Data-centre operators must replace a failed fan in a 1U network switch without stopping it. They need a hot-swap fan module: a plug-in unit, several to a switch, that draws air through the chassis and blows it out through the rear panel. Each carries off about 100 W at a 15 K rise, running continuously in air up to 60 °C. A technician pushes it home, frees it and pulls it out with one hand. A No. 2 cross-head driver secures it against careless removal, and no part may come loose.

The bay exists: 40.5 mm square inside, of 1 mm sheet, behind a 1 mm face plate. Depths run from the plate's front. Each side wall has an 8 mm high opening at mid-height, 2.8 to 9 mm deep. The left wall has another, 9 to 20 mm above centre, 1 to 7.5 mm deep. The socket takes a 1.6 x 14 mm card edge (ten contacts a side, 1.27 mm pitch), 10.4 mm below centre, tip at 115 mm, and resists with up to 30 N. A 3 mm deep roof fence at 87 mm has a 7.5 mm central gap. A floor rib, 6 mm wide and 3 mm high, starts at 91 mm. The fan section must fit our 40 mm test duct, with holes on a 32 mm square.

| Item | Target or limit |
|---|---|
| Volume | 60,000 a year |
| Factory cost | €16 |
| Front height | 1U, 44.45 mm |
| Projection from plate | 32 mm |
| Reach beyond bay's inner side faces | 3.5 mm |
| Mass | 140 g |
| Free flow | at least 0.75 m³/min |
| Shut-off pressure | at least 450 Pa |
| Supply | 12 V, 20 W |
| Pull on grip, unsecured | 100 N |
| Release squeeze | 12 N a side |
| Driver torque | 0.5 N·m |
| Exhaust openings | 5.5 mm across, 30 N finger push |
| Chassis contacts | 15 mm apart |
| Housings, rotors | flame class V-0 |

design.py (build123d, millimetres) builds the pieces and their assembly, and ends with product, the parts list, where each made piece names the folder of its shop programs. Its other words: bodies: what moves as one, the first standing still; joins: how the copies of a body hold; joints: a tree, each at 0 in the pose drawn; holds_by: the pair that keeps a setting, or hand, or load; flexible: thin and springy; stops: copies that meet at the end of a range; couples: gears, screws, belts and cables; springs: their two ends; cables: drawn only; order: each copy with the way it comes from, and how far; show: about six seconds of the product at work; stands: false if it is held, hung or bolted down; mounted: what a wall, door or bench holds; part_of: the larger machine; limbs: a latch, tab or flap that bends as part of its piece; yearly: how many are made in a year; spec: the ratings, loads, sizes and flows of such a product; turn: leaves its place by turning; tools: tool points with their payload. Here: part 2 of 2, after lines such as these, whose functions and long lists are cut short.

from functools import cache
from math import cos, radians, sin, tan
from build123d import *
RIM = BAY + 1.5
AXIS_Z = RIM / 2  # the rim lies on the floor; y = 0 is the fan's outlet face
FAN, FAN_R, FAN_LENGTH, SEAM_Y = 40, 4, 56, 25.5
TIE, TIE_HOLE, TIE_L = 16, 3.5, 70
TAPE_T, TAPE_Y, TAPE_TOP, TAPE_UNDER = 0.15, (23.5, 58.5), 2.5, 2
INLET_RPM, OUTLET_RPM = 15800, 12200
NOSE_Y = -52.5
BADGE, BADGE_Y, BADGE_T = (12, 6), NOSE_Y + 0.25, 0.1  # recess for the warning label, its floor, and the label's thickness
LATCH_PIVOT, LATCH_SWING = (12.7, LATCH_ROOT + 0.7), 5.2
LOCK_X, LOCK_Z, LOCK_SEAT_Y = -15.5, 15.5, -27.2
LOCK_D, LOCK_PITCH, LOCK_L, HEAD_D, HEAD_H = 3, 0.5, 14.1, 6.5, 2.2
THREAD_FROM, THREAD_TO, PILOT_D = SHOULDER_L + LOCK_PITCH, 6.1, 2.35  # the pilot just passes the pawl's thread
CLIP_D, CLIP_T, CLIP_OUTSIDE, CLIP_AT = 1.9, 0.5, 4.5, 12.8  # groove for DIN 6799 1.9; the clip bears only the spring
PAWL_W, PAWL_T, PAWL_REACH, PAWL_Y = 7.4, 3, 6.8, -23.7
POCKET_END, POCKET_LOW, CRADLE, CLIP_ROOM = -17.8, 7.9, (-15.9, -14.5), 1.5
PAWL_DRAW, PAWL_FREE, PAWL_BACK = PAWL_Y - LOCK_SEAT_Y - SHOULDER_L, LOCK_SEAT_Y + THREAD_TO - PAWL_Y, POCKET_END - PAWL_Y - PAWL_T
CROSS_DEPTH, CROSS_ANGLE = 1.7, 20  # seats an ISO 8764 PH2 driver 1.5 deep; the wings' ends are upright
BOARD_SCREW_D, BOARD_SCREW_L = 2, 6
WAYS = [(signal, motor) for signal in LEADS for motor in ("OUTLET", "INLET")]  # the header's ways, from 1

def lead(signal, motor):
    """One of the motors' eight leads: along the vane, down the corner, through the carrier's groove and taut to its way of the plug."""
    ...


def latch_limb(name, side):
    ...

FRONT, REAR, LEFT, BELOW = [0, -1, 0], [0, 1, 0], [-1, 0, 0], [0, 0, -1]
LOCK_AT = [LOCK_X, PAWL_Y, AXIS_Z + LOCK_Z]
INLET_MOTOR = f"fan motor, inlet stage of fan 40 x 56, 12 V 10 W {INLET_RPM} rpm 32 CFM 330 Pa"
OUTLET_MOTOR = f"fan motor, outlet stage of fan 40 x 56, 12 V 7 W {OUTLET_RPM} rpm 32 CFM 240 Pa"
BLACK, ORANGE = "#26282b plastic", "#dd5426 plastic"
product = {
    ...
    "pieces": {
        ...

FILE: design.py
        "Inlet impeller": {"folder": "inlet_impeller", "material": "PBT-GF30 V0", "finish": BLACK},
        "Carrier": {"folder": "carrier", "material": "PC-ABS V0", "finish": BLACK},
        "Interface board": {"folder": "board", "material": "FR4", "finish": "green"},
        "Lock screw": {"folder": "lock_screw", "material": "bolt steel 23MnB4", "finish": "blackened steel",
                       "threads": [{"male": True, "d": LOCK_D, "pitch": LOCK_PITCH, "from": [0, 0, -THREAD_FROM], "to": [0, 0, -THREAD_TO]}]},

        "Pawl": {"folder": "pawl", "material": "steel DC01", "finish": "zinc steel",
                 "threads": [{"male": False, "d": LOCK_D, "pitch": LOCK_PITCH, "from": [0, 0, 0], "to": [0, 0, PAWL_T]}]},
        "Lock spring": {"folder": "lock_spring", "material": "stainless steel 304", "finish": "stainless steel"},
        "Outlet stator": {"bought": OUTLET_MOTOR, "material": "steel", "finish": "copper", "grams": 14},
        "Outlet rotor": {"bought": OUTLET_MOTOR, "material": "steel", "finish": "zinc steel", "grams": 8},
        "Inlet stator": {"bought": INLET_MOTOR, "material": "steel", "finish": "copper", "grams": 14},
        "Inlet rotor": {"bought": INLET_MOTOR, "material": "steel", "finish": "zinc steel", "grams": 8},
        "Wire tape": {"bought": f"acetate cloth adhesive tape 35 x {TAPE_T}", "material": "fabric", "finish": "#202124 plastic", "grams": 0.3},
        "Header": {"bought": "wire-to-board header Molex Pico-Lock 504050-0891, 8 ways at 1.5, side entry, 2 A a way", "material": "PA6 V0", "finish": "black plastic", "grams": 0.4},
        "Lead plug": {"bought": "latching crimp plug Molex Pico-Lock 504051-0801, 8 ways at 1.5, 2 A a way", "material": "PA6 V0", "finish": "black plastic", "grams": 0.2},
        "Insert": {"bought": "INSERT M3x5"},
        "Tie screw": {"bought": "pan head machine screw M3 x 70, cross recess, with locking patch", "material": "steel", "finish": "zinc steel",
                      "threads": [{"male": True, "d": 3, "pitch": 0.5, "from": [0, 0, 15 - TIE_L], "to": [0, 0, -TIE_L]}]},
        "Board screw": {"bought": "pan head thread-forming screw for plastics 2 x 6, blunt, cross recess", "material": "steel", "finish": "zinc steel",
                        "threads": [{"male": True, "d": BOARD_SCREW_D, "pitch": -0.9, "from": [0, 0, 0], "to": [0, 0, -BOARD_SCREW_L]}]},
        "Lock pellet": {"bought": "nylon thread-locking pellet 1.3 x 1.3", "material": "PA6", "finish": "white plastic"},
        "Clip": {"bought": f"DIN6799 {CLIP_D}", "finish": "blackened steel"},
        "Warning label": {"bought": f"adhesive polyester label 11.6 x 5.6 x {BADGE_T}, printed with the moving blades sign and WAIT", "material": "PET", "finish": "yellow plastic", "grams": 0.01},
    },
    "bodies": {"frame": ["Handle-1"], "inlet rotor": ["Inlet rotor-1", "Inlet impeller-1"], "outlet rotor": ["Outlet rotor-1", "Outlet impeller-1"],
               "screw": ["Lock screw-1", "Lock pellet-1", "Clip-1"], "pawl": ["Pawl-1"]},
    "joins": [*[[f"Insert-{k}", "Handle-1", "press"] for k in (1, 2, 3)],  # knurled, and melted in with a hot tip
              *[[f"{end} stator-1", f"{end} case-1", "glue"] for end in ("Inlet", "Outlet")],
              *[[f"{end} impeller-1", f"{end} rotor-1", "glue"] for end in ("Inlet", "Outlet")],  # and then balanced
              *[["Wire tape-1", under, "glue"] for under in ("Outlet case-1", "Inlet case-1", "Carrier-1")],
              ["Header-1", "Interface board-1", "solder"],
              ["Warning label-1", "Handle-1", "glue"],
              ["Lock pellet-1", "Lock screw-1", "press"],
              ["Lead plug-1", "Header-1", "press"]],  # its contacts and its latch hold it
    "joints": [
        {"name": "inlet fan", "type": "hinge", "on": "frame", "moves": "inlet rotor", "at": [0, SEAM_Y + 12, AXIS_Z], "axis": REAR},
        {"name": "outlet fan", "type": "hinge", "on": "frame", "moves": "outlet rotor", "at": [0, SEAM_Y - 12, AXIS_Z], "axis": FRONT},
        {"name": "screw", "type": "hinge", "on": "frame", "moves": "screw", "at": LOCK_AT, "axis": REAR,
         "range": [-360 * PAWL_FREE / LOCK_PITCH, 360 * PAWL_DRAW / LOCK_PITCH], "holds_by": ["Lock pellet-1", "Pawl-1"]},
        {"name": "pawl", "type": "turn-slide", "on": "frame", "moves": "pawl", "at": LOCK_AT, "axis": REAR,
         "range": {"turn": [0, 90], "slide": [-PAWL_DRAW, PAWL_BACK]}, "holds_by": ["Lock spring-1", "Pawl-1"]},
    ],
    # The pawl turns with the screw until it meets a stop, and only then travels along the thread
    "couples": [{"follows": "pawl.slide", "drive": "screw", "ratio": -LOCK_PITCH / 360, "between": ["Pawl-1", "Lock screw-1"]}],
    "stops": [{"joint": "pawl.turn", "at": 0, "between": ["Pawl-1", "Handle-1"]}, {"joint": "pawl.turn", "at": 90, "between": ["Pawl-1", "Handle-1"]},
              {"joint": "pawl.slide", "at": PAWL_BACK, "between": ["Pawl-1", "Handle-1"]}, {"joint": "pawl.slide", "at": -PAWL_DRAW, "between": ["Pawl-1", "Lock screw-1"]}],
    "limbs": [latch_limb("right latch", 1), latch_limb("left latch", -1)],  # they bend along the neck until the web stops them
    "springs": [{"copy": "Lock spring-1", "from": ["frame", [LOCK_X, CRADLE[0], AXIS_Z + LOCK_Z]], "to": ["pawl", [LOCK_X, PAWL_Y + PAWL_T, AXIS_Z + LOCK_Z]]}],
    "cables": [lead(*way) for way in WAYS],
    "order": [
        {"put": ["Handle-1"]},
        {"put": ["Insert-1", "Insert-2", "Insert-3"], "from": REAR, "travel": 10},
        {"put": ["Pawl-1"], "from": LEFT, "travel": 20},
        {"put": ["Lock spring-1"], "from": LEFT, "travel": 10},
        {"group": "lock", "steps": [{"put": ["Lock screw-1"]}, {"put": ["Lock pellet-1"], "from": [cos(radians(CROSS_ANGLE)), 0, sin(radians(CROSS_ANGLE))], "travel": 5}]},
        {"put": ["@lock"], "from": FRONT, "travel": 30},
        {"put": ["Clip-1"], "from": LEFT, "travel": 10},
        {"put": ["Grille-1"], "from": REAR, "travel": 10},
        {"put": ["EMI shield-1"], "from": REAR, "travel": 15},
        {"put": ["Spacer-1"], "from": REAR, "travel": 10},
        *[step for end, way in (("Outlet", FRONT), ("Inlet", REAR)) for step in (
            {"group": end, "steps": [{"put": [f"{end} case-1"]}, {"put": [f"{end} stator-1", f"{end} rotor-1"], "from": way, "travel": 35},
                                     {"put": [f"{end} impeller-1"], "from": way, "travel": 30}]},
            {"put": [f"@{end}"], "from": REAR, "travel": 15})],
        {"put": ["Carrier-1"], "from": REAR, "travel": 10},
        # Each tie screw is seated 0.15 N m above the running torque of its own locking patch (0.10 to 0.43 N m), which the driver
        # measures over the last turn before the head lands: 250 N on its plastic seat, whatever the patch
        {"put": ["Tie screw-1", "Tie screw-2", "Tie screw-3"], "from": REAR, "travel": 100},
        {"group": "board", "steps": [{"put": ["Interface board-1"]}, {"put": ["Header-1"], "from": [0, 0, 1], "travel": 5}]},
        {"put": ["@board"], "path": [[0, 0, -3], [0, 25, 0]]},
        {"put": ["Board screw-1", "Board screw-2"], "from": BELOW, "travel": 15},
        {"put": ["Lead plug-1"], "path": [[0, -5, 0], [0, 0, 10], [0, 35, 0]]},  # it hangs on its leads, and came through the carrier with them
        {"put": ["Wire tape-1"], "from": [1, 0, -1], "travel": 20},  # the leads' slack is first drawn back into the corner pocket under it
        {"put": ["Warning label-1"], "from": FRONT, "travel": 10},
    ],
    "show": [{"move": {"right latch": LATCH_SWING, "left latch": LATCH_SWING}, "seconds": 0.7}, {"move": {"right latch": 0, "left latch": 0}, "seconds": 0.4},
             {"move": {"pawl.turn": 90, "screw": 90}, "seconds": 0.7}, {"move": {"screw": 360 * PAWL_DRAW / LOCK_PITCH}, "seconds": 1.2},
             {"move": {"inlet fan": INLET_RPM / 8, "outlet fan": OUTLET_RPM / 8}, "seconds": 3, "steady": True}],
    "stands": False, "mounted": ["Handle-1"], "part_of": "1U network switch",
    "spec": {"volts": 12, "watts": 17, "grams": 115, "size": [None, None, RIM],
             "mates": [["Inlet case-1", "fan 40"]],
             "swap": {"pull": FRONT, "grip": "Handle-1", "release": "right latch", "tools": True, "undo": ["Lock screw-1"]},  # one pinch frees both latches
             "air": {"in": REAR, "watts": 100, "rise": 15},
             "loads": [{"on": "Handle-1", "newtons": 100, "way": FRONT, "at": [0, NOSE_Y + 2, AXIS_Z]}, {"joint": "screw", "newton_metres": 0.5}]},
}
